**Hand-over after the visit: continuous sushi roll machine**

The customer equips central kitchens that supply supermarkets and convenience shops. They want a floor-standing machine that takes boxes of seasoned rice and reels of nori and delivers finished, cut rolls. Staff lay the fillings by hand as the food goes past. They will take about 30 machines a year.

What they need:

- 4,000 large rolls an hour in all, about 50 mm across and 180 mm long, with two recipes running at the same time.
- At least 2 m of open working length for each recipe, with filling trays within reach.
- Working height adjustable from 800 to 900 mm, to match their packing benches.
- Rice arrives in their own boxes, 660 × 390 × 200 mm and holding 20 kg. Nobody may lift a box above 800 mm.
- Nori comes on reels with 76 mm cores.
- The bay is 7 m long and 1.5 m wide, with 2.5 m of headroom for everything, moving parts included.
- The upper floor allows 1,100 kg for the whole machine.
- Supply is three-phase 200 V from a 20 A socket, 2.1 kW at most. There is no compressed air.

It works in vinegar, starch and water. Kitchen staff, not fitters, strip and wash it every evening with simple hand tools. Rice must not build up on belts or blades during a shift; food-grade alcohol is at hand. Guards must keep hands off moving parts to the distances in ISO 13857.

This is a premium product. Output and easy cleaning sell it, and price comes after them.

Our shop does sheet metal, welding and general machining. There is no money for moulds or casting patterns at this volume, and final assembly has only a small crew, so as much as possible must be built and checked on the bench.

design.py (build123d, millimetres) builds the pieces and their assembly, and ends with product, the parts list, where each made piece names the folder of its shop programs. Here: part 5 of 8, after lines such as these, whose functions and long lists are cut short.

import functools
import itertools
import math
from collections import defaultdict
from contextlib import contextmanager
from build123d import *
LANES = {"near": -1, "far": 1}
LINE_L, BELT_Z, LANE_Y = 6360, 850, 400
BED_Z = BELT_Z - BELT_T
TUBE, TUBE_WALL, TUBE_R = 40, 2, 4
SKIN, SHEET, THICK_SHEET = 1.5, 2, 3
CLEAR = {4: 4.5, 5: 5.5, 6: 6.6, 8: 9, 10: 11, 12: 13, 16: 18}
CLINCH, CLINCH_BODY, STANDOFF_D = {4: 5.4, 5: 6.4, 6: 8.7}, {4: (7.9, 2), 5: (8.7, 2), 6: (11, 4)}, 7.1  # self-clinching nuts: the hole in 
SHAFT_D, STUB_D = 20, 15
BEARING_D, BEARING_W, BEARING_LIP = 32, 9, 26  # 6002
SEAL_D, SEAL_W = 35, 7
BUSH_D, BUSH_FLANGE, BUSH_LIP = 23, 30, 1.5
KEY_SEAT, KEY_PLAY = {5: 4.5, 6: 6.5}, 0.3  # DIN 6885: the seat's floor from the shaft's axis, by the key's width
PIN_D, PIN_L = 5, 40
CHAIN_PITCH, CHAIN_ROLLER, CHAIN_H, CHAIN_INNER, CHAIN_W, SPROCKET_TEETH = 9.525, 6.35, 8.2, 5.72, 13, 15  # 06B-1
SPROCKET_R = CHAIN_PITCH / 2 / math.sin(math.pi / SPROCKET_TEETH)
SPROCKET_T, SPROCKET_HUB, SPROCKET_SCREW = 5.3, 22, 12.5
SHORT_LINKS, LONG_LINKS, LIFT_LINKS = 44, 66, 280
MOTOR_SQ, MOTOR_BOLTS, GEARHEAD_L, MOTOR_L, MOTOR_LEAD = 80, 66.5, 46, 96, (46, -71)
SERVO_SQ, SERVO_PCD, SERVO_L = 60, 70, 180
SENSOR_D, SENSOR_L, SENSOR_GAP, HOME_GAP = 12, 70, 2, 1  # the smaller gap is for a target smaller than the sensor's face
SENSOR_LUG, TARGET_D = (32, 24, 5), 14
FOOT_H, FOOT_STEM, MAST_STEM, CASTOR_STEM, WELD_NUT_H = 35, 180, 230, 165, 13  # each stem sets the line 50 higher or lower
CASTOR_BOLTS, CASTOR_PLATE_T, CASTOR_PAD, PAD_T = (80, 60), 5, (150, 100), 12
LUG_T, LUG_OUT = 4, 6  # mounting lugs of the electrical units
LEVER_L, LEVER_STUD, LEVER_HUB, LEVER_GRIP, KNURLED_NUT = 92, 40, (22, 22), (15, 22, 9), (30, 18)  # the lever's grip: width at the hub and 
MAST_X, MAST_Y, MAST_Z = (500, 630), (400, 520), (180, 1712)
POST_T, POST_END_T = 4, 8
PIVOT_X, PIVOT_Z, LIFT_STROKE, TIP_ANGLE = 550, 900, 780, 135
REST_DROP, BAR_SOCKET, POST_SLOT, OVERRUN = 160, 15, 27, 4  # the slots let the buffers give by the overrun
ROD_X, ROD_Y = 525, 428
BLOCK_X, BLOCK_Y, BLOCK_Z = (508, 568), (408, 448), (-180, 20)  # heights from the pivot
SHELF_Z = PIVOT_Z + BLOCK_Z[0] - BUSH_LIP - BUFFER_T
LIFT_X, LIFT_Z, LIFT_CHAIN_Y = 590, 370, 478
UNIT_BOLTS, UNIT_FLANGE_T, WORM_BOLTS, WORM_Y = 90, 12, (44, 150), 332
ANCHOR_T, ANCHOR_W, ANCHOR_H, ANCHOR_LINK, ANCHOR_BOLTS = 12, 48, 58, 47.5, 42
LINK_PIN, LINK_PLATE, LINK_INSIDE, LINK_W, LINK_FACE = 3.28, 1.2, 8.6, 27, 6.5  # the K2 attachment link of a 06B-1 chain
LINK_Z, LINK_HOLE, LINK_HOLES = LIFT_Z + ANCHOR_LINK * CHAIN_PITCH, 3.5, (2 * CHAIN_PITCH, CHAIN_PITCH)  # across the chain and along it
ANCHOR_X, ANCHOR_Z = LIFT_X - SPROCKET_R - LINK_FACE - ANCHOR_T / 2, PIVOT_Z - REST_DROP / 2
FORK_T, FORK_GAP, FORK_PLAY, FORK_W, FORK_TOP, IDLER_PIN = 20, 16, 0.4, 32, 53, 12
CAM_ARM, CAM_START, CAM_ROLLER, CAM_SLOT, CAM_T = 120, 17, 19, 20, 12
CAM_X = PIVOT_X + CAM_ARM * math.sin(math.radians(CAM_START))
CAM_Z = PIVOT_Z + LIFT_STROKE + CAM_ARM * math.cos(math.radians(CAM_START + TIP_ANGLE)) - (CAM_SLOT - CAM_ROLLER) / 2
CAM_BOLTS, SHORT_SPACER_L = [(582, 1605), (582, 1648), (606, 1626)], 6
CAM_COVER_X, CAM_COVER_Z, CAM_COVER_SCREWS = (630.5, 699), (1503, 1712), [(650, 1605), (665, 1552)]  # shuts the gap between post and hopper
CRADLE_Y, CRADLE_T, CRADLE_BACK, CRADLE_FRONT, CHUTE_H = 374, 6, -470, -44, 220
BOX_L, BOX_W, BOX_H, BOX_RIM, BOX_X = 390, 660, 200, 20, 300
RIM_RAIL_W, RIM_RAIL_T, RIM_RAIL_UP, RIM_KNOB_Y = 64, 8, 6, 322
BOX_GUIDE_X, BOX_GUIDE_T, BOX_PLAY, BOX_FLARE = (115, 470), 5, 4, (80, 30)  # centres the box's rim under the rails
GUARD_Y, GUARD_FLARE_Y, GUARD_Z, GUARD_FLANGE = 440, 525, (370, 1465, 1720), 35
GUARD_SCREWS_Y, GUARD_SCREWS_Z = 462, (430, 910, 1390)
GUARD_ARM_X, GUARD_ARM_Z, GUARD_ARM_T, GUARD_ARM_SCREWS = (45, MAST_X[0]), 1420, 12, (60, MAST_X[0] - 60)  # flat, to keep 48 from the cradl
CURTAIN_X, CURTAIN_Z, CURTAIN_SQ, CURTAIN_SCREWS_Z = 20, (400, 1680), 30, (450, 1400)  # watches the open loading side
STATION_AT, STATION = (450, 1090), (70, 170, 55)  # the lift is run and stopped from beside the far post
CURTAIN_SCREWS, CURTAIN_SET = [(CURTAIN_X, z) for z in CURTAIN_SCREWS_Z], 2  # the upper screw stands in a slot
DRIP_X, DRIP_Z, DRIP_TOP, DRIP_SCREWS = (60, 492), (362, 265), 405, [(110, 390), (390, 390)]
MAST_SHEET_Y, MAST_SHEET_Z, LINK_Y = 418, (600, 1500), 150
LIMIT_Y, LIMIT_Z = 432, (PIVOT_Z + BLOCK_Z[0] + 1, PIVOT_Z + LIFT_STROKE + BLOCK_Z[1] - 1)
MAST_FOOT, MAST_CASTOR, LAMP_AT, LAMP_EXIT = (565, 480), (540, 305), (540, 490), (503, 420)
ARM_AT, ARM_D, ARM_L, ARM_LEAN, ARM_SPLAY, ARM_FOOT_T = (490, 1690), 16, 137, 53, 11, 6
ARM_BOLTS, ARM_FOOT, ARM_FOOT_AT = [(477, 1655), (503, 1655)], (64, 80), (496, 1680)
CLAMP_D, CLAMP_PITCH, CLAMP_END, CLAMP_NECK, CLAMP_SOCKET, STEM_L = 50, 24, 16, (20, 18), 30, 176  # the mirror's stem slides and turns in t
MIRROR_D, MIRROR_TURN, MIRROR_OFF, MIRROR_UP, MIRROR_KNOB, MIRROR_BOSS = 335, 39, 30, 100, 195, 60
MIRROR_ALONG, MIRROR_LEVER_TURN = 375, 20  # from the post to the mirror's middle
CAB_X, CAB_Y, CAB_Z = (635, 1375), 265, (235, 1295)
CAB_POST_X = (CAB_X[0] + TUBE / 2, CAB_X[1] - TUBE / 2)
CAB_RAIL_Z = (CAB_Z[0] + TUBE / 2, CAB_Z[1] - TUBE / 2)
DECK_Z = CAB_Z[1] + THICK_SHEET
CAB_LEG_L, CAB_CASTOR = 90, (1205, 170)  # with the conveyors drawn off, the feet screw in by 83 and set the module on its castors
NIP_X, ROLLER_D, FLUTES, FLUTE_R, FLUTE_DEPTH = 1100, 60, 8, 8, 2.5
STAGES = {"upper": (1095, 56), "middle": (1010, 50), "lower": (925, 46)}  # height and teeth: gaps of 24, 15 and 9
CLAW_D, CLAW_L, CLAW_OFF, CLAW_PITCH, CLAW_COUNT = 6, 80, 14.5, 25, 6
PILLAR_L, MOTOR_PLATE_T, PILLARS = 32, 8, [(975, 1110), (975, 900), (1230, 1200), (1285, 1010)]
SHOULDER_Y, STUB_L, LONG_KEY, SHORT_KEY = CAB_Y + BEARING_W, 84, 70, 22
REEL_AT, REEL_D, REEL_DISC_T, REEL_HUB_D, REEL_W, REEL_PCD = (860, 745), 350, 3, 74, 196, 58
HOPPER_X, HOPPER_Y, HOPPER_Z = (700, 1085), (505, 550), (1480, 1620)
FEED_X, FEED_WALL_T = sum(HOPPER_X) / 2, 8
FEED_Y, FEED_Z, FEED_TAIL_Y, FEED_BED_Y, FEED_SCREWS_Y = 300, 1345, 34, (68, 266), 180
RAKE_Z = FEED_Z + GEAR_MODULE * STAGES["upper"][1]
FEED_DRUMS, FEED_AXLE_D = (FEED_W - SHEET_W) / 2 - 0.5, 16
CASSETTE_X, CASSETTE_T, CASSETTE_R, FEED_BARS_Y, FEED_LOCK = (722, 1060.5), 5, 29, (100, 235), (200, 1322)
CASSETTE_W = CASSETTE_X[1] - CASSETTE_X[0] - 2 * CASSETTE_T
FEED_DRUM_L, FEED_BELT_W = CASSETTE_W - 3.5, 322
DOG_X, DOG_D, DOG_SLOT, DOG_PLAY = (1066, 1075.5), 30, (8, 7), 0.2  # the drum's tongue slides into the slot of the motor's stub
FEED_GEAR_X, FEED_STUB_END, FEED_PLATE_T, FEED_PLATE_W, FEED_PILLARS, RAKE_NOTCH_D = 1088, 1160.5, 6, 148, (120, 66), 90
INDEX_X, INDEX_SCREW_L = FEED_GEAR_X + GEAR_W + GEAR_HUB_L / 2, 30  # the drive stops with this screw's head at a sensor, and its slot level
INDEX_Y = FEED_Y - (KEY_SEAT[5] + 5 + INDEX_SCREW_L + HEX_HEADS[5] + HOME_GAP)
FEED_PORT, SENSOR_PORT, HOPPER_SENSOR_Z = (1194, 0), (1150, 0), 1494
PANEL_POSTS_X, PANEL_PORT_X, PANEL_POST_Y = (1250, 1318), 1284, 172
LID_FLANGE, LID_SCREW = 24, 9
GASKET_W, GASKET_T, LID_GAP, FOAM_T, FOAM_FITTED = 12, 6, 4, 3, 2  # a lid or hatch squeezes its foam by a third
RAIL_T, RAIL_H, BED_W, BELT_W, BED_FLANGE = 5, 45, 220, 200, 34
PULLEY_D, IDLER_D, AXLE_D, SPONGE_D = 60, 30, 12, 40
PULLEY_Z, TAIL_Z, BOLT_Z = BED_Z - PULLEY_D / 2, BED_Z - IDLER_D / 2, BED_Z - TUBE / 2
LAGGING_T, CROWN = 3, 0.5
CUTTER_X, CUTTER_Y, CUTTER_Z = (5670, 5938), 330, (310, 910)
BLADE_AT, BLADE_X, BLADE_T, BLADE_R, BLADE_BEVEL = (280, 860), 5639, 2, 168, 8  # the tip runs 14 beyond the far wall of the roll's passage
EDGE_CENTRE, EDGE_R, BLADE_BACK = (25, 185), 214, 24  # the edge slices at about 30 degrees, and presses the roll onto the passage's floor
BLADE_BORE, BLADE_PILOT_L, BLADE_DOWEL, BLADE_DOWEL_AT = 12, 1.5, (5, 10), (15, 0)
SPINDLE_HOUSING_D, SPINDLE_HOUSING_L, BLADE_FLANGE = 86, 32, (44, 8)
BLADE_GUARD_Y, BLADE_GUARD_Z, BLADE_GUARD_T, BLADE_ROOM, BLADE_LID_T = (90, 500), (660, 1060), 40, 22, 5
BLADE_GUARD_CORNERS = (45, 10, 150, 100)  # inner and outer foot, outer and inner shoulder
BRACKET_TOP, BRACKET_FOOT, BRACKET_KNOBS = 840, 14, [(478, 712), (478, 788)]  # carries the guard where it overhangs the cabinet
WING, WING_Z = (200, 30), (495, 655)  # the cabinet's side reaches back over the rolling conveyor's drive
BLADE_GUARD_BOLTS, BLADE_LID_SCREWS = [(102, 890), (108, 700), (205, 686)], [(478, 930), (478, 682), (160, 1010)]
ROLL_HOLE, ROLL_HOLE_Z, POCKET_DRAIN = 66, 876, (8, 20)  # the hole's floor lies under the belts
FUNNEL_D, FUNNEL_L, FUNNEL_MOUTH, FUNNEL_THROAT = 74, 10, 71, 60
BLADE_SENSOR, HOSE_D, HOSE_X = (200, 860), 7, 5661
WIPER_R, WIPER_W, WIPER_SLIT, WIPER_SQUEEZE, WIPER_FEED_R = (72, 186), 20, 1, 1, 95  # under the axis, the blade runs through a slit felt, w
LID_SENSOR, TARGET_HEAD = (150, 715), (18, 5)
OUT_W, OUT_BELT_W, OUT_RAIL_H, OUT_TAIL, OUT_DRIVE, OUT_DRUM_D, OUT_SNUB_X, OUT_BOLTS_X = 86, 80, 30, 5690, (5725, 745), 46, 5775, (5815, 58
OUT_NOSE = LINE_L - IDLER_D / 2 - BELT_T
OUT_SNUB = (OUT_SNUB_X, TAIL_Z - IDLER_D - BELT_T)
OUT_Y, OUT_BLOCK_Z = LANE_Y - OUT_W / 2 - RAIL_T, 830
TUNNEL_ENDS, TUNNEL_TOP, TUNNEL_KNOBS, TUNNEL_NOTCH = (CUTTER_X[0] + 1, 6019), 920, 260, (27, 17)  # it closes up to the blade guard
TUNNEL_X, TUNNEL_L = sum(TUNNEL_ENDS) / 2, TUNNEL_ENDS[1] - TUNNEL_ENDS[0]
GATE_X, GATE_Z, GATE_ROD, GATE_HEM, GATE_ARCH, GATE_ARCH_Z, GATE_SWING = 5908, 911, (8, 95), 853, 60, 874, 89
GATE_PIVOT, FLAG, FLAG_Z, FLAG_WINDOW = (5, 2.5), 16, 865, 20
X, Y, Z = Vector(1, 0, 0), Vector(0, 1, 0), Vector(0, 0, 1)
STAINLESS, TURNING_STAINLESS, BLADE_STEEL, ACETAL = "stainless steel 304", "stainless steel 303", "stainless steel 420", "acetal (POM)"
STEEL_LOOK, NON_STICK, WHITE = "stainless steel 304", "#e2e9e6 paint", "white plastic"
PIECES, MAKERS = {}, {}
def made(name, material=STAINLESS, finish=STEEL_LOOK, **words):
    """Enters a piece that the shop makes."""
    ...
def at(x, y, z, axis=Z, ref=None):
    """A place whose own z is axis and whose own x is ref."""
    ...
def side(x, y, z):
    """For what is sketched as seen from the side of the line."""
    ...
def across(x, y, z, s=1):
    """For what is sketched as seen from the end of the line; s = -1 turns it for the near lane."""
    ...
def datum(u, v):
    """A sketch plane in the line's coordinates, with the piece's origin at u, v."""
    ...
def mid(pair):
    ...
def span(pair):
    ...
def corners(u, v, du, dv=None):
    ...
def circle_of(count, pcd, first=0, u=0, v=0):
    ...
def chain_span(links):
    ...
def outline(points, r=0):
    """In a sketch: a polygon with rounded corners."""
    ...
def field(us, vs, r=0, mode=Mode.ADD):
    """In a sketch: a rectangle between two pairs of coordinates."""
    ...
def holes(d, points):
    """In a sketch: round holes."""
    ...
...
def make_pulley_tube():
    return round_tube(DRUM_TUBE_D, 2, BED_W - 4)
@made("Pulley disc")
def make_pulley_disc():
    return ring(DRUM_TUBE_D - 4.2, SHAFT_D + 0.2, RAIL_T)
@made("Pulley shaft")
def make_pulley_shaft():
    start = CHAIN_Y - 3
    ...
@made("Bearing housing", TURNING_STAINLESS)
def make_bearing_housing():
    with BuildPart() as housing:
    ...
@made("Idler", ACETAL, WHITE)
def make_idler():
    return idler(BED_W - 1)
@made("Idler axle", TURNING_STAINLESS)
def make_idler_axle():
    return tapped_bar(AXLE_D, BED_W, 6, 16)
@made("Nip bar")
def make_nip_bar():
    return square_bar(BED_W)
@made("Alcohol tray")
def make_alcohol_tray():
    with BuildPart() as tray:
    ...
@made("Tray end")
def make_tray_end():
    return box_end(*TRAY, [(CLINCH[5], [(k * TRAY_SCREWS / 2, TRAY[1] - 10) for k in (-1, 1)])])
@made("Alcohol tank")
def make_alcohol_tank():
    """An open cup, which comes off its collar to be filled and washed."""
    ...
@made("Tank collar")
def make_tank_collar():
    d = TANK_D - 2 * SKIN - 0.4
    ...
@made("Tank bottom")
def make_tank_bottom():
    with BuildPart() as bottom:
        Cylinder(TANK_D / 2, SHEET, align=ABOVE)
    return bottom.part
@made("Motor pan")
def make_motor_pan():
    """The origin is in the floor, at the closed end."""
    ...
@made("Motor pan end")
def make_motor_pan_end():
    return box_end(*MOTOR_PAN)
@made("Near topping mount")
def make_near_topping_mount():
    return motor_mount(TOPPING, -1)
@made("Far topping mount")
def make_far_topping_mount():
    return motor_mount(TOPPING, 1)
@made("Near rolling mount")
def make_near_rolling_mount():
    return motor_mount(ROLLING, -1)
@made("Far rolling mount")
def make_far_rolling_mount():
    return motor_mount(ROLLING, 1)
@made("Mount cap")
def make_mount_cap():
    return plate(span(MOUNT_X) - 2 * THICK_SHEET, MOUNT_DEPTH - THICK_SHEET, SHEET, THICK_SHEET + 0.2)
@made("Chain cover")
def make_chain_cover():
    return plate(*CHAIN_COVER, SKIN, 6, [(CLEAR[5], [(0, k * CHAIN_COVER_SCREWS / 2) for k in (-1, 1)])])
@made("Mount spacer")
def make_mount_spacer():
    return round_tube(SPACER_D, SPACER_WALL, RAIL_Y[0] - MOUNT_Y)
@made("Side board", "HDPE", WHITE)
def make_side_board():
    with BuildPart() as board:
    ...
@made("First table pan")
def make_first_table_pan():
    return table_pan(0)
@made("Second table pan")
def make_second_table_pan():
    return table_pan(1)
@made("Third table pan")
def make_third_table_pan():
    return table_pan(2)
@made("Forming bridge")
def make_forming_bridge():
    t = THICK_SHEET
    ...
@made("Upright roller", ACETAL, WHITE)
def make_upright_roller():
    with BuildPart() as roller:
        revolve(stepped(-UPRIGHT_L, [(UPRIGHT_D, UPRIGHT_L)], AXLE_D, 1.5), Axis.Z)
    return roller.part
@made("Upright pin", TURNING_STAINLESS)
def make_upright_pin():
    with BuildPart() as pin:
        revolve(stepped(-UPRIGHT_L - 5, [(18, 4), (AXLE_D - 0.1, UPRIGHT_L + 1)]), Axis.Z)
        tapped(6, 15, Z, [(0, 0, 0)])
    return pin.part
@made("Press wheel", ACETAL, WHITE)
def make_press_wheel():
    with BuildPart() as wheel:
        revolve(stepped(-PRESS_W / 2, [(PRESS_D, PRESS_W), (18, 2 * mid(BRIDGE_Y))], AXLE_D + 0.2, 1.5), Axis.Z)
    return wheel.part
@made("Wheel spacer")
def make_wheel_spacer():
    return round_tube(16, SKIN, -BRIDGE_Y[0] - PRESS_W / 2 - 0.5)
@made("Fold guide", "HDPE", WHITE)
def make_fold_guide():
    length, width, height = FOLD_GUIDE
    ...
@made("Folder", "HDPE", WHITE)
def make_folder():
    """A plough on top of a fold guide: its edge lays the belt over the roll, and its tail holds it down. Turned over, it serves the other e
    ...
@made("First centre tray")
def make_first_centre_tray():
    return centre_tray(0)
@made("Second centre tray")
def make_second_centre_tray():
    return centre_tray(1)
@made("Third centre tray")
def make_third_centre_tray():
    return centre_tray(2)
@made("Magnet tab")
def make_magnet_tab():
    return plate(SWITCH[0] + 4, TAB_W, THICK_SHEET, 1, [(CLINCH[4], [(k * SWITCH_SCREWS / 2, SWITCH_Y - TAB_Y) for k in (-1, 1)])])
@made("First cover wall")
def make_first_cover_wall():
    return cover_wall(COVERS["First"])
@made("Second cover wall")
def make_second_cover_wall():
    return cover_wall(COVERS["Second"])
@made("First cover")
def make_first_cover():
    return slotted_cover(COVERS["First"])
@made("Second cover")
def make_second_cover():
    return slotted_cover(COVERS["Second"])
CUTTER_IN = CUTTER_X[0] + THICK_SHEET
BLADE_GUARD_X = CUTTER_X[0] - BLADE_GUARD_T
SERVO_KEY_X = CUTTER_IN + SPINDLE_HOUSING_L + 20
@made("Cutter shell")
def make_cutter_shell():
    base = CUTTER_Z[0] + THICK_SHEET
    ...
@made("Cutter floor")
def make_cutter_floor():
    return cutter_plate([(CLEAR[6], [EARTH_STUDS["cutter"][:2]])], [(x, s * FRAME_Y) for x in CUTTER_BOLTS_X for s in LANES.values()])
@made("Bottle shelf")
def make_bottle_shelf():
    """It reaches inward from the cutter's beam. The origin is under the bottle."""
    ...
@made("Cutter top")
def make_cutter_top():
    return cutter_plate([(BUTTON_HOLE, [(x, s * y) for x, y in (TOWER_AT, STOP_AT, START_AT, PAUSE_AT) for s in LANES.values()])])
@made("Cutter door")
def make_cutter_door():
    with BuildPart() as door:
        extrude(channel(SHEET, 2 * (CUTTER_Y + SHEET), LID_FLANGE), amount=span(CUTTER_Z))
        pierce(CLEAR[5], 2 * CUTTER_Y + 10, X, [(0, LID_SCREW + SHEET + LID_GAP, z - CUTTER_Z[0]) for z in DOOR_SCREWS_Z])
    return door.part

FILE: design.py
@made("Spindle housing", "aluminium 6061-T6", "aluminium")
def make_spindle_housing():
    length, lip = SPINDLE_HOUSING_L, SPINDLE_HOUSING_L - 3 - 2 * BEARING_W
    with BuildPart() as housing:
        revolve(stepped(0, [(SPINDLE_HOUSING_D, length)], BEARING_LIP), Axis.Z)
        revolve(half_section([(0, 0), (SEAL_D / 2 + 0.5, 0), (SEAL_D / 2, 0.5), (SEAL_D / 2, SEAL_W), (0, SEAL_W)]), Axis.Z, mode=Mode.SUBTRACT)
        revolve(half_section([(0, lip), (BEARING_D / 2, lip), (BEARING_D / 2, length - 0.5), (BEARING_D / 2 + 0.5, length), (0, length)]), Axis.Z, mode=Mode.SUBTRACT)
        tapped(5, 16, -Z, [(u, v, 0) for u, v in circle_of(4, SERVO_PCD)[1:]])
        tapped(5, 13, Z, [(u, v, length) for u, v in circle_of(4, SERVO_PCD, 45)])
    return housing.part


@made("Blade spindle", TURNING_STAINLESS)
def make_blade_spindle():
    face, shoulder = BLADE_X + BLADE_T / 2, CUTTER_IN + SPINDLE_HOUSING_L - 3 - 2 * BEARING_W
    with BuildPart() as spindle:
        revolve(stepped(-BLADE_PILOT_L, [(BLADE_BORE - 0.1, BLADE_PILOT_L), BLADE_FLANGE, (SHAFT_D, shoulder - face - BLADE_FLANGE[1]), (STUB_D, 56)]), Axis.Z)
        key_seat(5, SHORT_KEY, SERVO_KEY_X - face)
        pierce(BLADE_DOWEL[0], 2 * BLADE_FLANGE[1], Z, [(*BLADE_DOWEL_AT, 0)])
        tapped(6, 16, -Z, [(0, 0, -BLADE_PILOT_L)])
    return spindle.part


def blade_blank():
    with BuildPart() as blank:
        with BuildSketch():
            field((0, BLADE_R + 10), (-50, BLADE_BACK))
            Circle(BLADE_BACK)
            with Locations(EDGE_CENTRE):
                Circle(EDGE_R, mode=Mode.INTERSECT)
            holes(BLADE_BORE, [(0, 0)])
            holes(BLADE_DOWEL[0] + 0.2, [BLADE_DOWEL_AT])
        extrude(amount=BLADE_T / 2, both=True)
    return blank.part


@made("Rotary blade", BLADE_STEEL)
def make_rotary_blade():
    bevel = BLADE_T / 2 / math.tan(math.radians(BLADE_BEVEL))
    with BuildPart() as blade:
        add(blade_blank())
        for k in (-1, 1):
            with BuildSketch(Plane(origin=EDGE_CENTRE, x_dir=Y, z_dir=X)):
                Polygon((EDGE_R + bevel, -k * BLADE_T / 2), (EDGE_R + bevel, k * BLADE_T), (EDGE_R - 2 * bevel, k * BLADE_T), align=None)
            revolve(axis=Axis(EDGE_CENTRE, Z), mode=Mode.SUBTRACT)
    return blade.part


def guard_face(t):
    """The outline and the through holes of the blade guard, about the blade's axis."""
    with BuildPart() as piece:
        with BuildSketch(datum(*BLADE_AT)) as face:
            field(BLADE_GUARD_Y, BLADE_GUARD_Z)
            for (i, j), r in zip(((0, 0), (1, 0), (1, 1), (0, 1)), BLADE_GUARD_CORNERS):
                fillet(face.vertices().sort_by_distance((BLADE_GUARD_Y[i], BLADE_GUARD_Z[j]))[0], r)
            holes(ROLL_HOLE, [(LANE_Y, ROLL_HOLE_Z)])
            holes(CLEAR[6], BLADE_GUARD_BOLTS)
        extrude(amount=t)
    return piece.part


def about_blade(points):
    return [(y - BLADE_AT[0], z - BLADE_AT[1], 0) for y, z in points]

def blade_guard(far):
    with BuildPart() as guard:
        add(guard_face(BLADE_GUARD_T))
        pierce(2 * BLADE_R + 8, 2 * BLADE_ROOM, Z, [(0, 0, 0)])
        for d, point in ((24, BLADE_AT), (CLEAR[12], BLADE_SENSOR), (CLEAR[12], LID_SENSOR)):
            pierce(d, 2 * BLADE_GUARD_T, Z, about_blade([point]))
        with BuildSketch():
            slots(WIPER_W - WIPER_SQUEEZE, (span(WIPER_R) - WIPER_W) / 2, [(0, -mid(WIPER_R))], 90, Mode.ADD)
        extrude(amount=BLADE_GUARD_T, mode=Mode.SUBTRACT)
        pierce(11, 2 * 9, Z, [(u, v, BLADE_GUARD_T) for u, v in circle_of(4, SERVO_PCD)[1:]])  # room for the heads of the spindle housing's screws
        pierce(HOSE_D, 50, Y, [(0, BLADE_GUARD_Z[0] - BLADE_AT[1], HOSE_X - BLADE_GUARD_X)])  # takes the alcohol hose to the wiper
        pierce(POCKET_DRAIN[0], 80, Y, [(k * POCKET_DRAIN[1], BLADE_GUARD_Z[0] - BLADE_AT[1], BLADE_ROOM / 2) for k in (-1, 1)])
        tapped(5, 14, -Z, about_blade(BLADE_LID_SCREWS))
        tapped(6, 16, Z, [(u, v, BLADE_GUARD_T) for u, v, _ in about_blade(BRACKET_KNOBS)])
        if not far:
            mirror(about=Plane.YZ, mode=Mode.REPLACE)
    return guard.part


@made("Far blade guard", "HDPE", WHITE)
def make_far_blade_guard():
    return blade_guard(True)


@made("Near blade guard", "HDPE", WHITE)
def make_near_blade_guard():
    return blade_guard(False)


@made("Blade guard lid", "HDPE", WHITE)
def make_blade_guard_lid():
    with BuildPart() as lid:
        add(guard_face(BLADE_LID_T))
        pierce(CLEAR[5], 2 * BLADE_LID_T, Z, about_blade(BLADE_LID_SCREWS))
        pierce(TARGET_D, 2 * BLADE_LID_T, Z, about_blade([LID_SENSOR]))
    return lid.part


BRACKET_Z = (BLADE_GUARD_Z[0], BRACKET_TOP)


@made("Guard bracket")
def make_guard_bracket():
    """Backs the blade guard's overhang, and reaches round its edge. The origin is at the cabinet's corner, at half height."""
    half, reach = SHEET / 2, BLADE_GUARD_Y[1] - CUTTER_Y + 1.5 * SHEET
    with BuildPart() as bracket:
        extrude(bent(SHEET, [(BRACKET_FOOT, half), (half, half), (half, reach), (-BLADE_GUARD_T - BLADE_LID_T, reach)]), amount=span(BRACKET_Z) / 2, both=True)
        pierce(CLEAR[6], 6, X, [(0, y - CUTTER_Y, z - mid(BRACKET_Z)) for y, z in BRACKET_KNOBS])
    return bracket.part


@made("Cutter wing")
def make_cutter_wing():
    with BuildPart() as wing:
        extrude(channel(SHEET, *WING), amount=span(WING_Z) / 2, both=True)
    return wing.part


@made("Lid target", TURNING_STAINLESS)
def make_lid_target():
    """Pressed through the blade guard's lid up to its head, for the safety sensor."""
    with BuildPart() as stud:
        revolve(stepped(-TARGET_HEAD[1], [TARGET_HEAD, (TARGET_D + 0.1, BLADE_LID_T)]), Axis.Z)
    return stud.part


@made("Roll funnel", ACETAL, WHITE)
def make_roll_funnel():
    """Leads a roll that comes a little aside into the blade guard. The origin is on the lid's face."""
    seat, throat = ROLL_HOLE / 2 + 0.05, FUNNEL_THROAT / 2
    with BuildPart() as funnel:
        revolve(half_section([(throat, -BLADE_LID_T), (seat - 0.5, -BLADE_LID_T), (seat, 0.5 - BLADE_LID_T), (seat, 0), (FUNNEL_D / 2, 0), (FUNNEL_D / 2, FUNNEL_L), (FUNNEL_MOUTH / 2, FUNNEL_L), (throat, -2)]), Axis.Z)
    return funnel.part


@made("Discharge rail")
def make_discharge_rail():
    start, end, low, (drive_x, drive_z) = CUTTER_X[0] + SHEET + 2, LINE_L - 2, BED_Z - OUT_RAIL_H, OUT_DRIVE
    with BuildPart() as rail:
        with BuildSketch(datum(OUT_TAIL, TAIL_Z)):
            outline([(start, BED_Z), (start, 790), (drive_x - 22, drive_z - 28), (drive_x + 25, drive_z - 28), (OUT_SNUB_X + 40, low), (end, low), (end, BED_Z)], 6)
            holes(CLEAR[6], [(OUT_TAIL, TAIL_Z), OUT_SNUB])
            with Locations((OUT_NOSE - 3, TAIL_Z)):
                SlotCenterToCenter(12, CLEAR[6], mode=Mode.SUBTRACT)
            holes(BUSH_D, [OUT_DRIVE])
            holes(5, [(TUNNEL_X + k * TUNNEL_KNOBS / 2, TAIL_Z) for k in (-1, 1)])
        extrude(amount=RAIL_T / 2, both=True)
    return rail.part


OUT_BED_X = (OUT_TAIL + 18, OUT_NOSE - 28)


@made("Discharge bed")
def make_discharge_bed():
    return plate(span(OUT_BED_X), OUT_W, THICK_SHEET, 1)


@made("Discharge idler", ACETAL, WHITE)
def make_discharge_idler():
    return idler(OUT_W - 1)


@made("Discharge axle", TURNING_STAINLESS)
def make_discharge_axle():
    return tapped_bar(AXLE_D, OUT_W, 6, 13)


@made("Discharge drum", TURNING_STAINLESS)
def make_discharge_drum():
    with BuildPart() as drum:
        revolve(stepped(1.5 - OUT_W / 2, [(OUT_DRUM_D - 2 * LAGGING_T, OUT_W - 3)], SHAFT_D), Axis.Z)
        pierce(PIN_D, OUT_DRUM_D + 2, X, [(0, 0, 0)])
    return drum.part


OUT_KEY_Y = CUTTER_Y - THICK_SHEET - 19


@made("Discharge shaft", TURNING_STAINLESS)
def make_discharge_shaft():
    start, shoulder = OUT_KEY_Y - 15, CUTTER_Y + 10
    with BuildPart() as shaft:
        revolve(stepped(start - LANE_Y, [(STUB_D, shoulder - start), (SHAFT_D, LANE_Y + OUT_W / 2 + RAIL_T + 2 - shoulder)]), Axis.Z)
        key_seat(5, SHORT_KEY, OUT_KEY_Y - LANE_Y)
        pierce(PIN_D, SHAFT_D + 2, X, [(0, 0, 0)])
    return shaft.part


@made("Discharge block")
def make_discharge_block():
    square = OUT_Y - CUTTER_Y
    with BuildPart() as block:
        Box(square, square, span(OUT_BOLTS_X) + 30)
        pierce(8, square + 2, X, [(0, 0, x - mid(OUT_BOLTS_X)) for x in OUT_BOLTS_X])
    return block.part


@made("Discharge tunnel")
def make_discharge_tunnel():
    half, top = OUT_W / 2 + RAIL_T + SKIN / 2, TUNNEL_TOP - TAIL_Z
    with BuildPart() as tunnel:
        extrude(bent(SKIN, [(-half, 9), (-half, top - SKIN / 2), (half, top - SKIN / 2), (half, -10)]), amount=TUNNEL_L / 2, both=True)
        with BuildSketch(Plane.XZ.offset(-top)):
            with GridLocations(1, 22, 1, 11):
                Rectangle(64, 9)
        extrude(amount=SKIN, mode=Mode.SUBTRACT)
        with Locations(*[(half, -10, k * TUNNEL_L / 2) for k in (-1, 1)]):
            Box(6, 2 * TUNNEL_NOTCH[1], 2 * TUNNEL_NOTCH[0], mode=Mode.SUBTRACT)  # for the head of the tail axle's screw
        pierce(CLEAR[5], 6, X, [(half, 0, k * TUNNEL_KNOBS / 2) for k in (-1, 1)])
        for z in (GATE_X - TUNNEL_X, TUNNEL_X - GATE_X):  # at both ends, for either lane
            pierce(GATE_PIVOT[0] + 0.2, 2 * half + 4, X, [(0, GATE_Z - TAIL_Z, z)])
            pierce(FLAG_WINDOW, 6, X, [(-half, FLAG_Z - TAIL_Z, z)])
    return tunnel.part


GATE_W = GATE_ROD[1] - 2 * THICK_SHEET


@made("Gate rod")
def make_gate_rod():
    return tapped_bar(*GATE_ROD, 4, 8)


@made("Gate arch")
def make_gate_arch():
    """The origin is on the rod's axis."""
    with BuildPart() as arch:
        with BuildSketch(datum(0, GATE_Z)):
            field((-GATE_W / 2, GATE_W / 2), (GATE_HEM, GATE_Z - GATE_ROD[0] / 2), 1)
            slots(GATE_ARCH, GATE_ARCH / 2, [(0, GATE_ARCH_Z - GATE_ARCH / 2)], 90)
        extrude(amount=THICK_SHEET / 2, both=True)
    return arch.part


@made("Gate flag")
def make_gate_flag():
    return plate(FLAG, FLAG, THICK_SHEET, 1)


# ---------------------------------------------------------------- Putting it together

PLACES, BODIES, SPACES, STEP_OF, PREPARED = defaultdict(list), defaultdict(list, frame=[]), {}, {}, {}
JOINS, JOINTS, STOPS, LOOPS, COUPLES, FOLLOWERS, DRIVES, CABLES, ORDER = ([] for _ in range(9))
BENCH = [ORDER]


def xyz(vector):
    return [round(v, 4) + 0.0 for v in Vector(vector)]


def own_axis(place):
    return place.z_axis.direction


def listed(copies):
    return [copies] if isinstance(copies, str) else list(copies)


def copy_of(name, place, body="frame", **joins):
    """Enters a copy with its body and its joins, such as weld=[copies] or press=copy."""
    PLACES[name].append(place)
    copy = latest(name)
    if body != "frame":
        BODIES[body].append(copy)
    JOINS.extend([copy, other, how] for how, others in joins.items() for other in listed(others))
    return copy


def step(copies, way, travel):
    BENCH[-1].append({"put": copies, "from": xyz(way), "travel": travel} if BENCH[-1] else {"put": copies})
    STEP_OF[copies[0]] = BENCH[-1], BENCH[-1][-1]
    return copies


def latest(name):
    return f"{name}-{len(PLACES[name])}"


def put(name, place, way=None, travel=60, body="frame", **joins):
    """One copy in a step of its own. It comes from way, or along its own z."""
    return step([copy_of(name, place, body, **joins)], way or own_axis(place), travel)[0]


def put_all(name, places, way=None, travel=60, body="frame", **joins):
    return step([copy_of(name, place, body, **joins) for place in places], way or own_axis(places[0]), travel)


def wind(name, place):
    """A chain or belt is closed where it runs."""
    BENCH[-1].append({"put": [copy_of(name, place)], "in_place": "wound"})
    return BENCH[-1][-1]["put"][0]


@contextmanager
def group(name, way, travel):
    """What is built aside, and then goes in as one."""
    BENCH.append([])
    yield
    steps = BENCH.pop()
    BENCH[-1].append({"group": name, "steps": steps})
    step([f"@{name}"], way, travel)


def prepare(host, name, places, how, travel=10):
    """Nuts, sleeves or bosses, which are pressed or welded into a piece before that goes in."""
    if host not in PREPARED:
        (steps, entry), PREPARED[host] = STEP_OF[host], [{"put": [host]}]
        steps.insert(steps.index(entry), {"group": f"prepared {host}", "steps": PREPARED[host]})
        entry["put"] = [f"@prepared {host}"]
    BENCH.append(PREPARED[host])
    for _, alike in itertools.groupby(places, lambda place: xyz(own_axis(place))):
        put_all(name, list(alike), travel=travel, **{how: host})
    BENCH.pop()

def screw_named(kind, d, length):
    name = f"{kind} M{d}x{length}"
    PIECES.setdefault(name, {"bought": f"{SCREW_KINDS[kind]} M{d}x{length}", "material": STAINLESS, "finish": STEEL_LOOK})
    return name


def screws(kind, d, length, places, body="frame"):
    # Those on parts that turn or shake are set with food-grade thread locker
    return [put(screw_named(kind, d, length), place, travel=length + 2, body=body) for place in places]


def reach_in(copies, *moves):
    """The last steps' copies come a longer way, which is given from their place outward."""
    for entry in BENCH[-1][-len(copies):]:
        entry["path"] = [xyz(Vector(entry.pop("from")) * entry.pop("travel")), *map(xyz, moves)]


def nuts(d, places, travel=16, body="frame"):
    PIECES.setdefault(f"Nut M{d}", {"bought": f"{'ISO4035' if d == 16 else 'ISO4032'} M{d}", "material": STAINLESS, "finish": STEEL_LOOK})
    return [put(f"Nut M{d}", place, travel=travel, body=body) for place in places]


def behind(places, grip):
    return [place * at(0, 0, -grip, -Z) for place in places]


def bolts(length, grip, places, kind="Cap screw", d=8, body="frame"):
    """Screws with loose nuts."""
    screws(kind, d, length, places, body)
    nuts(d, behind(places, grip), max(16, length - grip + 3), body)


def fixed_nuts(host, d, grip, places):
    """Behind the screws at these places: clinch nuts up to M6, weld nuts for M8."""
    prepare(host, f"M{d} clinch nut" if d in CLINCH else "Small weld nut", behind(places, grip), "press" if d in CLINCH else "weld")
    return places


def screws_into(host, kind, d, length, grip, places):
    return screws(kind, d, length, fixed_nuts(host, d, grip, places))


def member(name, place, way=None, travel=60, **joins):
    """A piece of a frame; a tube comes with its sleeves and bosses."""
    copy = put(name, place, way, travel, **joins)
    for kind, (axis, heights) in INSERTS.get(name, {}).items():
        insert, off = ("Bolt sleeve", -TUBE / 2) if kind == "sleeves" else ("Threaded boss", TUBE / 2)
        prepare(copy, insert, [place * at(*(axis * off + Z * z), axis) for z in heights], "weld", TUBE + 2)
    return copy


def weld_in(frame, name, place, way=None, travel=60):
    """Adds a tube or plate to a frame, welded to every member that it butts on."""
    box = MAKERS[name]().bounding_box(optimal=False)
    ends = list(zip(*((place * Pos(corner)).position for corner in (box.min, box.max))))
    shared = {other: sorted(min(max(a), max(b)) - max(min(a), min(b)) for a, b in zip(ends, SPACES[other])) for other in frame}
    frame.append(member(name, place, way, travel, weld=[other for other, overlap in shared.items() if overlap[0] > -0.1 and overlap[1] > 1]))
    SPACES[frame[-1]] = ends
    return frame[-1]


def hinge(name, place, axis, on="frame", **words):
    """A body of that name that turns about an axis through the place."""
    JOINTS.append({"name": name, "type": "hinge", "on": on, "moves": name, "at": xyz(place.position), "axis": xyz(axis), **words})
    return name


def drive(joint, parts, rated, peak, speed, brake=False):
    DRIVES.append({"joint": joint, "by": parts, "rated": rated, "peak": peak, "speed": speed, "brake": brake})


def couple(follower, driver, between, **words):
    COUPLES.append({"follows": follower, "drive": driver, "between": between, **words})


def flat(u, v, y=0):
    """A direction or point as seen from the side of the line."""
    return Vector(u, y, v)


def bearing(place, seat, body, way=None, travel=20):
    """A 6002 pressed into its seat; gives the inner ring."""
    # Outside the drive walls the seats are H7 and k5, and are drawn at their nominal size
    return step([copy_of("Bearing outer ring", place, press=seat), copy_of("Bearing inner ring", place, body)], way or own_axis(place), travel)[1]


def key(name, shaft, place, z, body, width=5):
    return put(name, place * Pos(KEY_SEAT[width], 0, z), place.x_axis.direction, 8, body, press=shaft)


def keyed_wheel(name, place, screw_z, body, travel=80, width=5, way=None):
    """A gear or sprocket, with the set screw that bears on its key."""
    wheel = put(name, place, way, travel, body)
    screws("Set screw", 5, 6, [place * at(KEY_SEAT[width] + width + 6, 0, screw_z, X)], body)
    return wheel


def cross_pin(place, pieces, body):
    return put("Spring pin", place * at(0, 0, 0, X), travel=60, body=body, press=pieces)


def sensor_in(name, face, wall):
    """A threaded sensor, whose lock nut bears on the wall at that depth behind its face."""
    put(name, face, -own_axis(face), SENSOR_L + 5)
    put("Sensor nut", face * at(0, 0, -wall, -Z), travel=SENSOR_L - wall + 2)


def drum_on(name, place, way, travel, body):
    """A sheeting roller, or a claw drum with its claws pressed in."""
    if name != "Claw drum":
        return put(name, place, way, travel, body)
    with group(f"claw drum {len(PLACES[name]) + 1}", way, travel):
        drum = put(name, place, body=body)
        for k in (0, 1):
            put_all("Claw", [place * spot for spot in claw_places()[k::2]], travel=CLAW_L, body=body, press=drum)
    return drum


def motor_screws(place):
    return [place * at(u, v, -GEARHEAD_L, -Z) for u, v in corners(0, 0, MOTOR_BOLTS)]


def gearmotor(use, place, key_way, body, *moves):
    """A hollow-shaft gearmotor, pushed onto its shaft and screwed on."""
    parts = [copy_of(f"{use} motor case", place), copy_of(f"{use} motor output", at(*place.position, own_axis(place), key_way), body)]
    step(parts, -own_axis(place), 45)
    bolted = screws("Cap screw", 6, 55, motor_screws(place))
    if moves:
        reach_in(bolted, *moves)
    return parts


def idler_on_axle(name, roller, axle, place, width, wall, way, travel, knob=0):
    """A roller on a fixed axle between two walls, with a knob at the end 1 or -1; gives the roller."""
    with group(name, way, travel):
        put(axle, place)
        copy = put(roller, place, travel=width + 10, body=hinge(name, place, own_axis(place)))
    for k in (-1, 1):
        put("Axle knob" if k == knob else screw_named("Button screw", 6, 16), place * at(0, 0, k * (width / 2 + wall), Z * k), travel=18)
    return copy


def levelling_foot(x, y, lock_z, name="Levelling foot", stem=FOOT_STEM):
    with group(f"foot at {x:.0f}, {y:.0f}", -Z, stem):
        put(name, at(x, y, 0))
        nuts(16, [at(x, y, lock_z - NUTS[16][1])], stem)


def castor(x, y, z):
    step([copy_of("Castor fork", at(x, y, z)), copy_of("Castor wheel", at(x - BIG_WHEEL[3], y, z - BIG_WHEEL[2] + BIG_WHEEL[0] / 2, Y))], -Z, 20)
    screws("Cap screw", 8, 16, [at(u, v, z - CASTOR_PLATE_T, -Z) for u, v in corners(x, y, *CASTOR_BOLTS)])


def panel_device_in(name, place, t):
    """A button, switch, gland or lamp in a wall of thickness t."""
    device = put(name, place, travel=45)
    put("Panel nut", place * at(0, 0, -t, -Z), travel=40 - t + 2)
    return device


def unit_on(name, place, wall, t=SHEET):
    put(name, place, travel=20)
    screws_into(wall, "Cap screw", 4, 10, LUG_T + t, [place * Pos(u, v, LUG_T) for u, v in lug_holes(UNIT_SIZES[name], 0, 0)])


def earth_stud(x, y, z, t, lead):
    screws("Button screw", 6, 16, [at(x, y, z - t, -Z)])
    put("Earth lug", at(x, y, z, Z, lead), travel=20)
    put("Lock washer", at(x, y, z + 1), travel=20)
    nuts(6, [at(x, y, z + 1.7)], 20)


def box(body, ends, size, place, hand=1):
    """A bent body with its two ends welded in; hand = -1 turns them over."""
    shell = put(body, place)
    for k, end in zip((-1, 1), ends):
        put(end, place * at(k * (size[0] - SHEET) / 2, 0, 0, X * hand, Y * hand), place.x_axis.direction * k, 20, weld=shell)
    return shell


def lid_place(size, place):
    return place * Pos(0, 0, size[2] + LID_GAP + SHEET)


def lid_with_gasket(name, place):
    lid = put(f"{name} lid", place)
    put(f"{name} gasket", place * Pos(0, 0, -SHEET - GASKET_T), -own_axis(place), LID_FLANGE, glue=lid)
    return lid


def hatch_on_foam(name, x, t, z):
    """A hatch with its inner face at x, and its gasket."""
    with group(name.lower(), X, 20):
        hatch = put(name, across(x + t / 2, 0, z))
        put(f"{name} gasket", across(x, 0, z), -X, 10, glue=hatch)


def screw_lid(shell, size, place):
    screws_into(shell, "Button screw", 5, 10, 2 * SHEET, [place * at(x, y, z, Y * math.copysign(1, y)) for x, y, z in lid_screws(size)])


# ---------------------------------------------------------------- The supply module

SENSOR_GROMMET = at(*SENSOR_PORT, DECK_Z)


def build_cabinet():
    frame = []
    weld_in(frame, "Cabinet floor", at(mid(CAB_X), 0, CAB_Z[0] - THICK_SHEET / 2))
    for s in LANES.values():
        y = s * (CAB_Y - TUBE / 2)
        for x, name in zip(CAB_POST_X, ("Cabinet back post", "Cabinet front post")):
            weld_in(frame, name, at(x, y, CAB_Z[0]))
        for z, name in ((CAB_RAIL_Z[0], "Panel rail" if s > 0 else "Cabinet side rail"), (REEL_AT[1], "Reel rail")):
            weld_in(frame, name, at(CAB_X[0] + TUBE, y, z, X), Y * s)
        leg_z = CAB_Z[0] - THICK_SHEET - CAB_LEG_L
        weld_in(frame, "Cabinet leg", at(CAB_POST_X[1], y, leg_z), -Z)
        weld_in(frame, "Foot cap", at(CAB_POST_X[1], y, leg_z - THICK_SHEET / 2), -Z)
        weld_in(frame, "Weld nut", at(CAB_POST_X[1], y, leg_z - THICK_SHEET, -Z))
        weld_in(frame, "Castor pad", at(CAB_CASTOR[0], s * CAB_CASTOR[1], CAB_Z[0] - THICK_SHEET - PAD_T / 2), -Z)
    for x, facing, name in zip(CAB_POST_X, (-X, X), ("Cabinet back rail", "Cabinet cross rail")):
        for z in CAB_RAIL_Z:
            weld_in(frame, name, at(x, -CAB_CROSS_L / 2, z, Y), facing)
    deck = weld_in(frame, "Cabinet deck", at(mid(CAB_X), 0, DECK_Z - THICK_SHEET / 2))
    weld_in(frame, "Cabinet back", across(CAB_X[0] - SHEET / 2, 0, mid(CAB_Z)), -X)
    for s in LANES.values():
        levelling_foot(CAB_POST_X[1], s * (CAB_Y - TUBE / 2), leg_z - THICK_SHEET - WELD_NUT_H)
        castor(CAB_CASTOR[0], s * CAB_CASTOR[1], CAB_Z[0] - THICK_SHEET - PAD_T)
    put_all("Thick grommet", [at(*FEED_PORT, DECK_Z, Z, Y), *(at(PANEL_PORT_X, s * PANEL_POST_Y, DECK_Z) for s in LANES.values())], travel=10, snap=deck)
    put("Three-way grommet", SENSOR_GROMMET, travel=10, snap=deck)


def build_mast():
    """Gives the two posts."""
    posts = {}
    tubes = [member("Mast base tube", at(CAB_X[0] - SHEET - TUBE / 2, -MAST_Y[0], CAB_RAIL_Z[0], Y))]
    for lane, s in LANES.items():
        posts[s] = put(f"{lane.title()} post", at(mid(MAST_X), s * MAST_Y[0], MAST_Z[0]), Y * s, weld=tubes)
    tubes.append(member("Mast base tube", at(MAST_X[0] + TUBE / 2, -MAST_Y[0], CAB_RAIL_Z[0], Y), -X, weld=posts.values()))
    put("Mast sheet", across(MAST_X[1] + THICK_SHEET / 2, 0, mid(MAST_SHEET_Z)), weld=posts.values())
    for s, post in posts.items():
        def level(z):
            return at(mid(MAST_X), s * MAST_Y[0], z, Z * s)

        put("Post top" if s > 0 else "Beacon top", level(MAST_Z[1] + POST_END_T / 2), Z, weld=post)
        put("Rod shelf", level(SHELF_Z - POST_END_T / 2), Y * s, 130, weld=post)
        sole = put("Post foot", level(MAST_Z[0] - POST_END_T / 2), -Z, weld=post)
        put("Weld nut", at(MAST_FOOT[0], s * MAST_FOOT[1], MAST_Z[0]), Y * s, weld=sole)
        put("Castor pad", at(MAST_CASTOR[0], s * MAST_CASTOR[1], CAB_Z[0] - PAD_T / 2), -Z, weld=tubes)
        put("Bearing pad", at(LIFT_X, s * (MAST_Y[0] + POST_T + PAD_T / 2), LIFT_Z, Y * s, Z), travel=130, weld=post)
        put("Guard arm", side(mid(GUARD_ARM_X), s * (GUARD_Y - GUARD_ARM_T / 2), GUARD_ARM_Z), -X, weld=post)
        levelling_foot(MAST_FOOT[0], s * MAST_FOOT[1], MAST_Z[0] - POST_END_T, "Mast foot", MAST_STEM)
        castor(MAST_CASTOR[0], s * MAST_CASTOR[1], CAB_Z[0] - PAD_T)
    put("Post grommet", at(MAST_X[1], -LAMP_EXIT[0], LAMP_EXIT[1], X), travel=10)
    return posts


def build_lift_drive():
    """The shaft, its bearings and sprockets, and the worm gearmotor. Gives the motor's parts and the sprockets."""
    place = at(LIFT_X, 0, LIFT_Z, Y, -X)
    body, face = hinge("lift shaft", place, Y), at(LIFT_X, MAST_Y[0], LIFT_Z, Y, -X)
    motor = step([copy_of("Lift motor case", face), copy_of("Lift motor output", face, body)], -Y, 60)
    screws("Cap screw", 8, 16, [face * Pos(u, v, POST_T) for u, v in corners(0, 0, *WORM_BOLTS)])
    with group("lift shaft", Y, 2 * LIFT_CHAIN_Y + 30):
        shaft = put("Lift shaft", place, body=body)
        key("Worm wheel key", shaft, place, WORM_Y, body, 6)
    sprockets = {}
    for s in LANES.values():
        unit = at(LIFT_X, s * (MAST_Y[0] + POST_T + PAD_T), LIFT_Z, Y * s, Z)
        step([copy_of("Flange unit housing", unit), copy_of("Flange unit inner ring", unit * Rot(0, 0, 90), body)], Y * s, 120)
        screws("Set screw", 5, 6, [unit * at(0, SHAFT_D / 2 + 6, UNIT_SCREW, Y)], body)
        screws("Cap screw", 10, 25, [unit * Pos(k * UNIT_BOLTS / 2, 0, UNIT_FLANGE_T) for k in (-1, 1)])
        key("Lift key", shaft, place, s * (LIFT_CHAIN_Y - SHORT_KEY / 2), body, 6)
        sprockets[s] = keyed_wheel("Lift sprocket", at(LIFT_X, s * LIFT_CHAIN_Y, LIFT_Z, -Y * s, -X), SPROCKET_SCREW, body, 70, 6, Y * s)
    return motor, sprockets


def build_cradle():
    """Gives a side and a cam follower."""
    pivot = side(PIVOT_X, 0, PIVOT_Z)
    pan = put("Cradle pan", pivot, body="tip")
    for s in LANES.values():
        cheek = put("Cradle side", pivot * Pos(0, 0, -s * (CRADLE_Y + CRADLE_T / 2)), Y * s, body="tip", weld=pan)
        put("Box guide", at(BOX_GUIDE_X[0], s * CRADLE_Y, PIVOT_Z - 4, Z * s), -Y * s, body="tip", weld=cheek)
        put("Rim rail", at(BOX_X, s * (CRADLE_Y - RIM_RAIL_W / 2), PIVOT_Z + RIM_RAIL_UP + RIM_RAIL_T / 2, Z, X * s), body="tip", weld=cheek)
    sides = [f"Cradle side-{k}" for k in (1, 2)]
    for s, cheek in zip(LANES.values(), sides):
        face = at(PIVOT_X, s * (CRADLE_Y + CRADLE_T), PIVOT_Z, Y * s)
        put("Short bush", face, travel=10, body="tip", press=cheek)
        stud = Pos(flat(*circle_of(1, 2 * CAM_ARM, 90 - CAM_START)[0])) * face
        put("Short spacer", stud, travel=10, body="tip")
        follower = put("Cam follower", stud * Pos(0, 0, SHORT_SPACER_L), travel=22, body="tip")
        nuts(8, behind([stud], CRADLE_T), body="tip")
    return cheek, follower


LIFT_RATIO = 360 / (SPROCKET_TEETH * CHAIN_PITCH)


def build_lifter():
    with group("mast", -X, 100):
        posts = build_mast()
        motor, sprockets = build_lift_drive()
    bolts(90, 2 * TUBE + SHEET, [at(CAB_X[0] + TUBE, k * LINK_Y, CAB_RAIL_Z[0], X) for k in (-1, 1)])
    bolts(55, TUBE + SHEET + THICK_SHEET, [at(CAB_X[0] + TUBE, k * LINK_Y, CAB_RAIL_Z[1], X) for k in (-1, 1)])
    for s in LANES.values():
        cam = put("Tipping cam", side(CAM_X, s * (MAST_Y[0] - CAM_T / 2), CAM_Z), -Y * s)
        bolts(25, CAM_T + POST_T, [at(x, s * (MAST_Y[0] - CAM_T), z, -Y * s) for x, z in CAM_BOLTS], "Button screw")
        put("Cam cover", side(CAM_X, s * (MAST_Y[0] + SHEET / 2), CAM_Z), Y * s)
        screws("Button screw", 5, 10, [at(x, s * (MAST_Y[0] + SHEET), z, Y * s) for x, z in CAM_COVER_SCREWS])
    with group("cradle", -X, 150):
        cheek, follower = build_cradle()
    _, lower = (put("Carriage bar", at(PIVOT_X, 0, z, Y), Y, 2 * MAST_Y[1], "lift") for z in (PIVOT_Z, PIVOT_Z - REST_DROP))
    for lane, s in LANES.items():
        put("Cradle spacer", at(PIVOT_X, s * (CRADLE_Y + CRADLE_T + BUSH_LIP + 0.25), PIVOT_Z, Y * s), travel=140, body="lift")
        rod = at(ROD_X, s * ROD_Y, 0)
        with group(f"{lane} guide", Y * s, 120):
            block = put("Carriage block", at(PIVOT_X, s * ROD_Y, ANCHOR_Z, Z * s), body="lift")
            bushes = [put("Long bush", rod * at(0, 0, PIVOT_Z + z, way), travel=25, body="lift", press=block) for z, way in zip(BLOCK_Z, (-Z, Z))]
            guide = put("Guide rod", rod * Pos(0, 0, (SHELF_Z + MAST_Z[1]) / 2), -Z, MAST_Z[1] - SHELF_Z)
            buffers = [put("Buffer", rod * at(0, 0, z, way), -way, 15, press=guide) for z, way in ((SHELF_Z, Z), (MAST_Z[1], -Z))]
        screws("Cap screw", 8, 16, [rod * at(0, 0, SHELF_Z - POST_END_T, -Z)])
        screws("Cap screw", 8, 16, [rod * at(0, 0, MAST_Z[1] + POST_END_T)])
        screws("Cap screw", 8, 45, [at(PIVOT_X, s * BLOCK_Y[1], z, Y * s) for z in (PIVOT_Z, PIVOT_Z - REST_DROP)], "lift")
        top = at(LIFT_X, s * LIFT_CHAIN_Y, LIFT_Z + chain_span(LIFT_LINKS), Y)
        with group(f"{lane} chain idler", Y * s, 70):
            fork = put("Idler fork", across(*top.position))
            wheel, _ = step([copy_of("Idler sprocket", top, hinge(f"{lane} chain idler", top, Y)), copy_of("Idler sprocket hub", top)], -Z, 50)
            put("Idler pin", top * Pos(0, 0, -FORK_W / 2), travel=35, press=fork)
        screw = at(LIFT_X, s * LIFT_CHAIN_Y, MAST_Z[1] + POST_END_T)
        nuts(10, [screw * at(0, 0, -POST_END_T, -Z)], 15)
        screws("Hex bolt", 10, 45, [screw])
        with group(f"{lane} anchor", Y * s, 80):
            put("Chain anchor", across(ANCHOR_X, s * BLOCK_Y[1], ANCHOR_Z, s), body="lift")
            link = put("Attachment link", at(LIFT_X - SPROCKET_R, s * LIFT_CHAIN_Y, LINK_Z, -Y, Z), X, 20, "lift")
            screws("Cap screw", 3, 10, [at(ANCHOR_X + ANCHOR_T / 2 + LINK_PLATE, y, z, X) for y, z in corners(s * LIFT_CHAIN_Y, LINK_Z, *LINK_HOLES)], "lift")
        screws("Cap screw", 6, 60, [at(ANCHOR_X, s * (BLOCK_Y[1] + ANCHOR_W), ANCHOR_Z + k * ANCHOR_BOLTS / 2, Y * s) for k in (-1, 1)], "lift")
        chain = wind("Lift chain", at(LIFT_X, s * LIFT_CHAIN_Y, LIFT_Z, -Y, Z))
        couple(f"{lane} chain idler", "lift shaft", [wheel, sprockets[s]], belt=chain)
    JOINTS.append({"name": "lift", "type": "slide", "on": "frame", "moves": "lift", "at": [ROD_X, ROD_Y, ANCHOR_Z], "axis": [0, 0, 1], "range": [0, LIFT_STROKE]})
    hinge("tip", at(PIVOT_X, 0, PIVOT_Z), Y, "lift", range=[0, TIP_ANGLE])
    STOPS.extend([*({"joint": "lift", "at": end, "between": pair} for end, *pair in zip((0, LIFT_STROKE), bushes, buffers)), {"joint": "tip", "at": 0, "between": [cheek, lower]}])
    FOLLOWERS.append({"joint": "tip", "between": [follower, cam], "pushed": True})
    couple("lift shaft", "lift", [sprockets[1], link], belt=chain, ratio=LIFT_RATIO)
    drive("lift", motor, 3150, 4700, 54, brake=True)  # the worm gear's 72 N m; a full box asks 3050 N where it starts to tip
    for z in LIMIT_Z:
        sensor_in("Proximity switch", at(BLOCK_X[1] + SENSOR_GAP, LIMIT_Y, z, -X), MAST_X[1] - BLOCK_X[1] - SENSOR_GAP)
    lamp = at(LAMP_AT[0], -LAMP_AT[1], MAST_Z[1] + POST_END_T)
    step([copy_of("Tower base", lamp), copy_of("Tower red lens", lamp * Pos(0, 0, TOWER_POLE))], Z, 45)
    put("Panel nut", lamp * at(0, 0, -POST_END_T, -Z), travel=35)
    tray = put("Drip tray", at(DRIP_X[0], 0, DRIP_Z[0]), -X)
    for lane, s in LANES.items():
        put("Post cover", side(mid(MAST_X), s * (MAST_Y[1] + SKIN / 2), MAST_Z[0]), Y * s)
        screws("Button screw", 5, 10, [at(x, s * (MAST_Y[1] + SKIN), z, Y * s) for x, z in POST_COVER_SCREWS])
        guard = put("Station guard" if s > 0 else "Lifter guard", at(MAST_X[0] / 2, s * GUARD_Y, GUARD_Z[0], Z, X * s), Y * s)
        screws_into(posts[s], "Button screw", 5, 10, SHEET + POST_T, [at(MAST_X[0] - SHEET, s * GUARD_SCREWS_Y, z, -X) for z in GUARD_SCREWS_Z])
        screws_into(tray, "Button screw", 5, 10, 2 * SHEET, [at(x, s * (GUARD_Y + SHEET), z, Y * s) for x, z in DRIP_SCREWS])
        screws("Button screw", 5, 10, [at(x, s * (GUARD_Y + SHEET), GUARD_ARM_Z, Y * s) for x in GUARD_ARM_SCREWS])
        put("Light curtain", at(CURTAIN_X, s * GUARD_Y, CURTAIN_Z[0], Z, X * s), -X)
        screws("Button screw", 5, 10, [at(x, s * (GUARD_Y + SHEET), z, Y * s) for x, z in CURTAIN_SCREWS])
    station = at(STATION_AT[0], GUARD_Y + SHEET, STATION_AT[1], Y, -X)
    case = copy_of("Lift station", station)
    step([case, copy_of("Lift stop", station * Pos(0, STATION[1] / 3, STATION[2]))], Y, 20)
    screws_into(guard, "Cap screw", 4, 10, LUG_T + SHEET, [station * Pos(u, v, LUG_T) for u, v in lug_holes(STATION, 0, 0)])
    put("Rice box", at(BOX_X, 0, PIVOT_Z - BOX_H), -X, 500, "tip")
    put_all("Star screw", [at(BOX_X, s * RIM_KNOB_Y, PIVOT_Z + 16) for s in LANES.values()], travel=18, body="tip")


def fit_mirror(lane, s):
    lean = math.radians(ARM_LEAN)
    along = X * math.cos(lean) + Z.rotate(Axis.X, -s * ARM_SPLAY) * math.sin(lean)
    under = (X - along * math.cos(lean)).normalized()
    stem = at(MAST_X[1] + ARM_FOOT_T, s * ARM_AT[0], ARM_AT[1], along, under)
    clamp = stem * at(0, 0, ARM_L - CLAMP_SOCKET + CLAMP_D / 2, -Y * s, Z)
    with group(f"{lane} mirror arm", X, 20):
        foot = put("Mirror foot", across(MAST_X[1] + ARM_FOOT_T / 2, s * ARM_FOOT_AT[0], ARM_FOOT_AT[1], s))
        put("Mirror clamp", clamp, along, 35, weld=put("Mirror arm", stem * Pos(0, s * CLAMP_PITCH, 0), weld=foot))
    screws_into(latest(f"{lane.title()} post"), "Button screw", 6, 16, ARM_FOOT_T + POST_T, [at(MAST_X[1] + ARM_FOOT_T, s * y, z, X) for y, z in ARM_BOLTS])
    put("Mirror stem", stem * Pos(0, 0, MIRROR_ALONG - MIRROR_UP - STEM_L), travel=70)
    put("Clamp lever", clamp * Pos(0, 0, ARM_D / 2 + LEVER_STUD) * Rot(0, 0, s * MIRROR_LEVER_TURN), travel=LEVER_STUD)
    glass = stem * Rot(0, 0, -s * MIRROR_TURN) * at(MIRROR_OFF, 0, MIRROR_ALONG, X, Z)
    step([copy_of("Mirror frame", glass), copy_of("Mirror face", glass)], along, 130)
    put("Star screw", glass * at(-MIRROR_KNOB, 0, -MIRROR_OFF - ARM_D / 2 - 16, -Z), travel=18)


def build_cassette(lane, s):
    x, body = mid(CASSETTE_X), f"{lane} feed belt"
    place = at(x, s * FEED_Y, FEED_Z, X, -Z)
    bed = put("Feed bed", at(x, s * mid(FEED_BED_Y), FEED_Z + (ROLLER_D - THICK_SHEET) / 2))
    put_all("Feed bar", [at(x, s * y, FEED_BAR_Z, X) for y in FEED_BARS_Y], -Z, weld=bed)
    for k, face in zip((-1, 1), CASSETTE_X):
        with group(f"{lane} cassette side at {face:.0f}", X * k, 30):
            cheek = put("Cassette side", across(face - k * CASSETTE_T / 2, s * FEED_Y, FEED_Z, s))
            put("Short bush", at(face, s * FEED_Y, FEED_Z, X * k), travel=10, press=cheek)
        screws("Button screw", 6, 16, [at(face, s * y, FEED_BAR_Z, X * k) for y in FEED_BARS_Y])
        if k < 0:
            with group(f"{lane} feed drum", X, 30):
                shaft = put("Feed shaft", place, body=body)
                discs = [put("Pulley disc", place * at(0, 0, i * FEED_DRUM_L / 2, -Z * i), X * i, 30, body, weld=shaft) for i in (-1, 1)]
                tube = put("Feed tube", place * Pos(0, 0, -FEED_DRUM_L / 2), travel=360, body=body, weld=discs)
                sleeve = put("Feed lagging", place, travel=360, body=body, glue=tube)
    tail = idler_on_axle(f"{lane} feed tail", "Feed idler", "Feed axle", at(x, s * FEED_TAIL_Y, FEED_Z, X), CASSETTE_W, CASSETTE_T, Z, 70)
    couple(f"{lane} feed tail", body, [tail, sleeve], belt=put("Feed belt", across(x, s * FEED_Y, FEED_Z, s), -X, 350))


def build_feed_drive(lane, s, walls):
    """The motor's stub, the rake and their gears."""
    y, (rear, front) = s * FEED_Y, walls
    stub, rake = at(DOG_X[0], y, FEED_Z, X, -Y * s), at(FEED_X, y, RAKE_Z, X, Z.rotate(Axis.X, 180 / STAGES["upper"][1]))
    belt, claws = hinge(f"{lane} feed belt", stub, -X * s), hinge(f"{lane} rake", rake, -X * s)
    put("Short bush", at(HOPPER_X[1] - FEED_WALL_T, y, FEED_Z, -X), travel=10, press=front)
    put("Short bush", at(HOPPER_X[1], y, RAKE_Z, X), travel=10, press=front)
    put("Cheek bush", at(HOPPER_X[0], y, RAKE_Z, -X), travel=10, press=rear)
    key("Long key", put("Feed stub", stub, -X, 100, belt), stub, FEED_KEY_X - DOG_X[0], belt)
    for k in (-1, 1):
        drum_on("Claw drum", rake * at(0, 0, k * FEED_DRUMS, Z * k), Y * s, 250, claws)
    put("Shaft spacer", rake, Z, 100, claws)
    key("Short key", put("Rake shaft", rake, X, 450, claws), rake, RAKE_KEY_X - FEED_X, claws)
    put("End washer", rake * at(0, 0, RAKE_END, -Z), travel=10, body=claws)
    put("Thumb screw", rake * at(0, 0, RAKE_END - 2, -Z), travel=18, body=claws)
    driven = keyed_wheel("Upper gear", at(FEED_GEAR_X, y, RAKE_Z, X, rake.x_axis.direction), INDEX_X - FEED_GEAR_X, claws)
    driver = put("Upper gear", stub * Pos(0, 0, FEED_GEAR_X - DOG_X[0]), travel=80, body=belt)
    screws("Hex bolt", 5, INDEX_SCREW_L, [stub * at(KEY_SEAT[5] + 5 + INDEX_SCREW_L, 0, INDEX_X - DOG_X[0], X)], belt)
    couple(claws, belt, [driven, driver], ratio=-1)
    posts, lug_y = [at(HOPPER_X[1], s * u, v, X) for u, v in FEED_POSTS], FEED_Y - FEED_PLATE_W / 2 - SENSOR_LUG[2]
    put_all("Pillar", posts)
    with group(f"{lane} feed motor plate", X, 60):
        carrier = put("Feed motor plate", across(FEED_PLATE_X + FEED_PLATE_T / 2, y, FEED_Z))
        put("Sensor lug", side(INDEX_X, s * (lug_y + SENSOR_LUG[2] / 2), FEED_Z), -Y * s, weld=carrier)
    screws("Cap screw", 8, 45, [post * Pos(0, 0, PILLAR_L + FEED_PLATE_T) for post in posts])
    sensor_in("Proximity switch", at(INDEX_X, s * INDEX_Y, FEED_Z, Y * s), INDEX_Y - lug_y)
    drive(belt, gearmotor("Rice", at(FEED_PLATE_X + FEED_PLATE_T, y, FEED_Z, -X, -Y * s), -Y * s, belt), 16, 24, 240)


HOPPER_SENSOR_X = FEED_WALLS_X[1] + SKIN / 2 + SENSOR_GAP
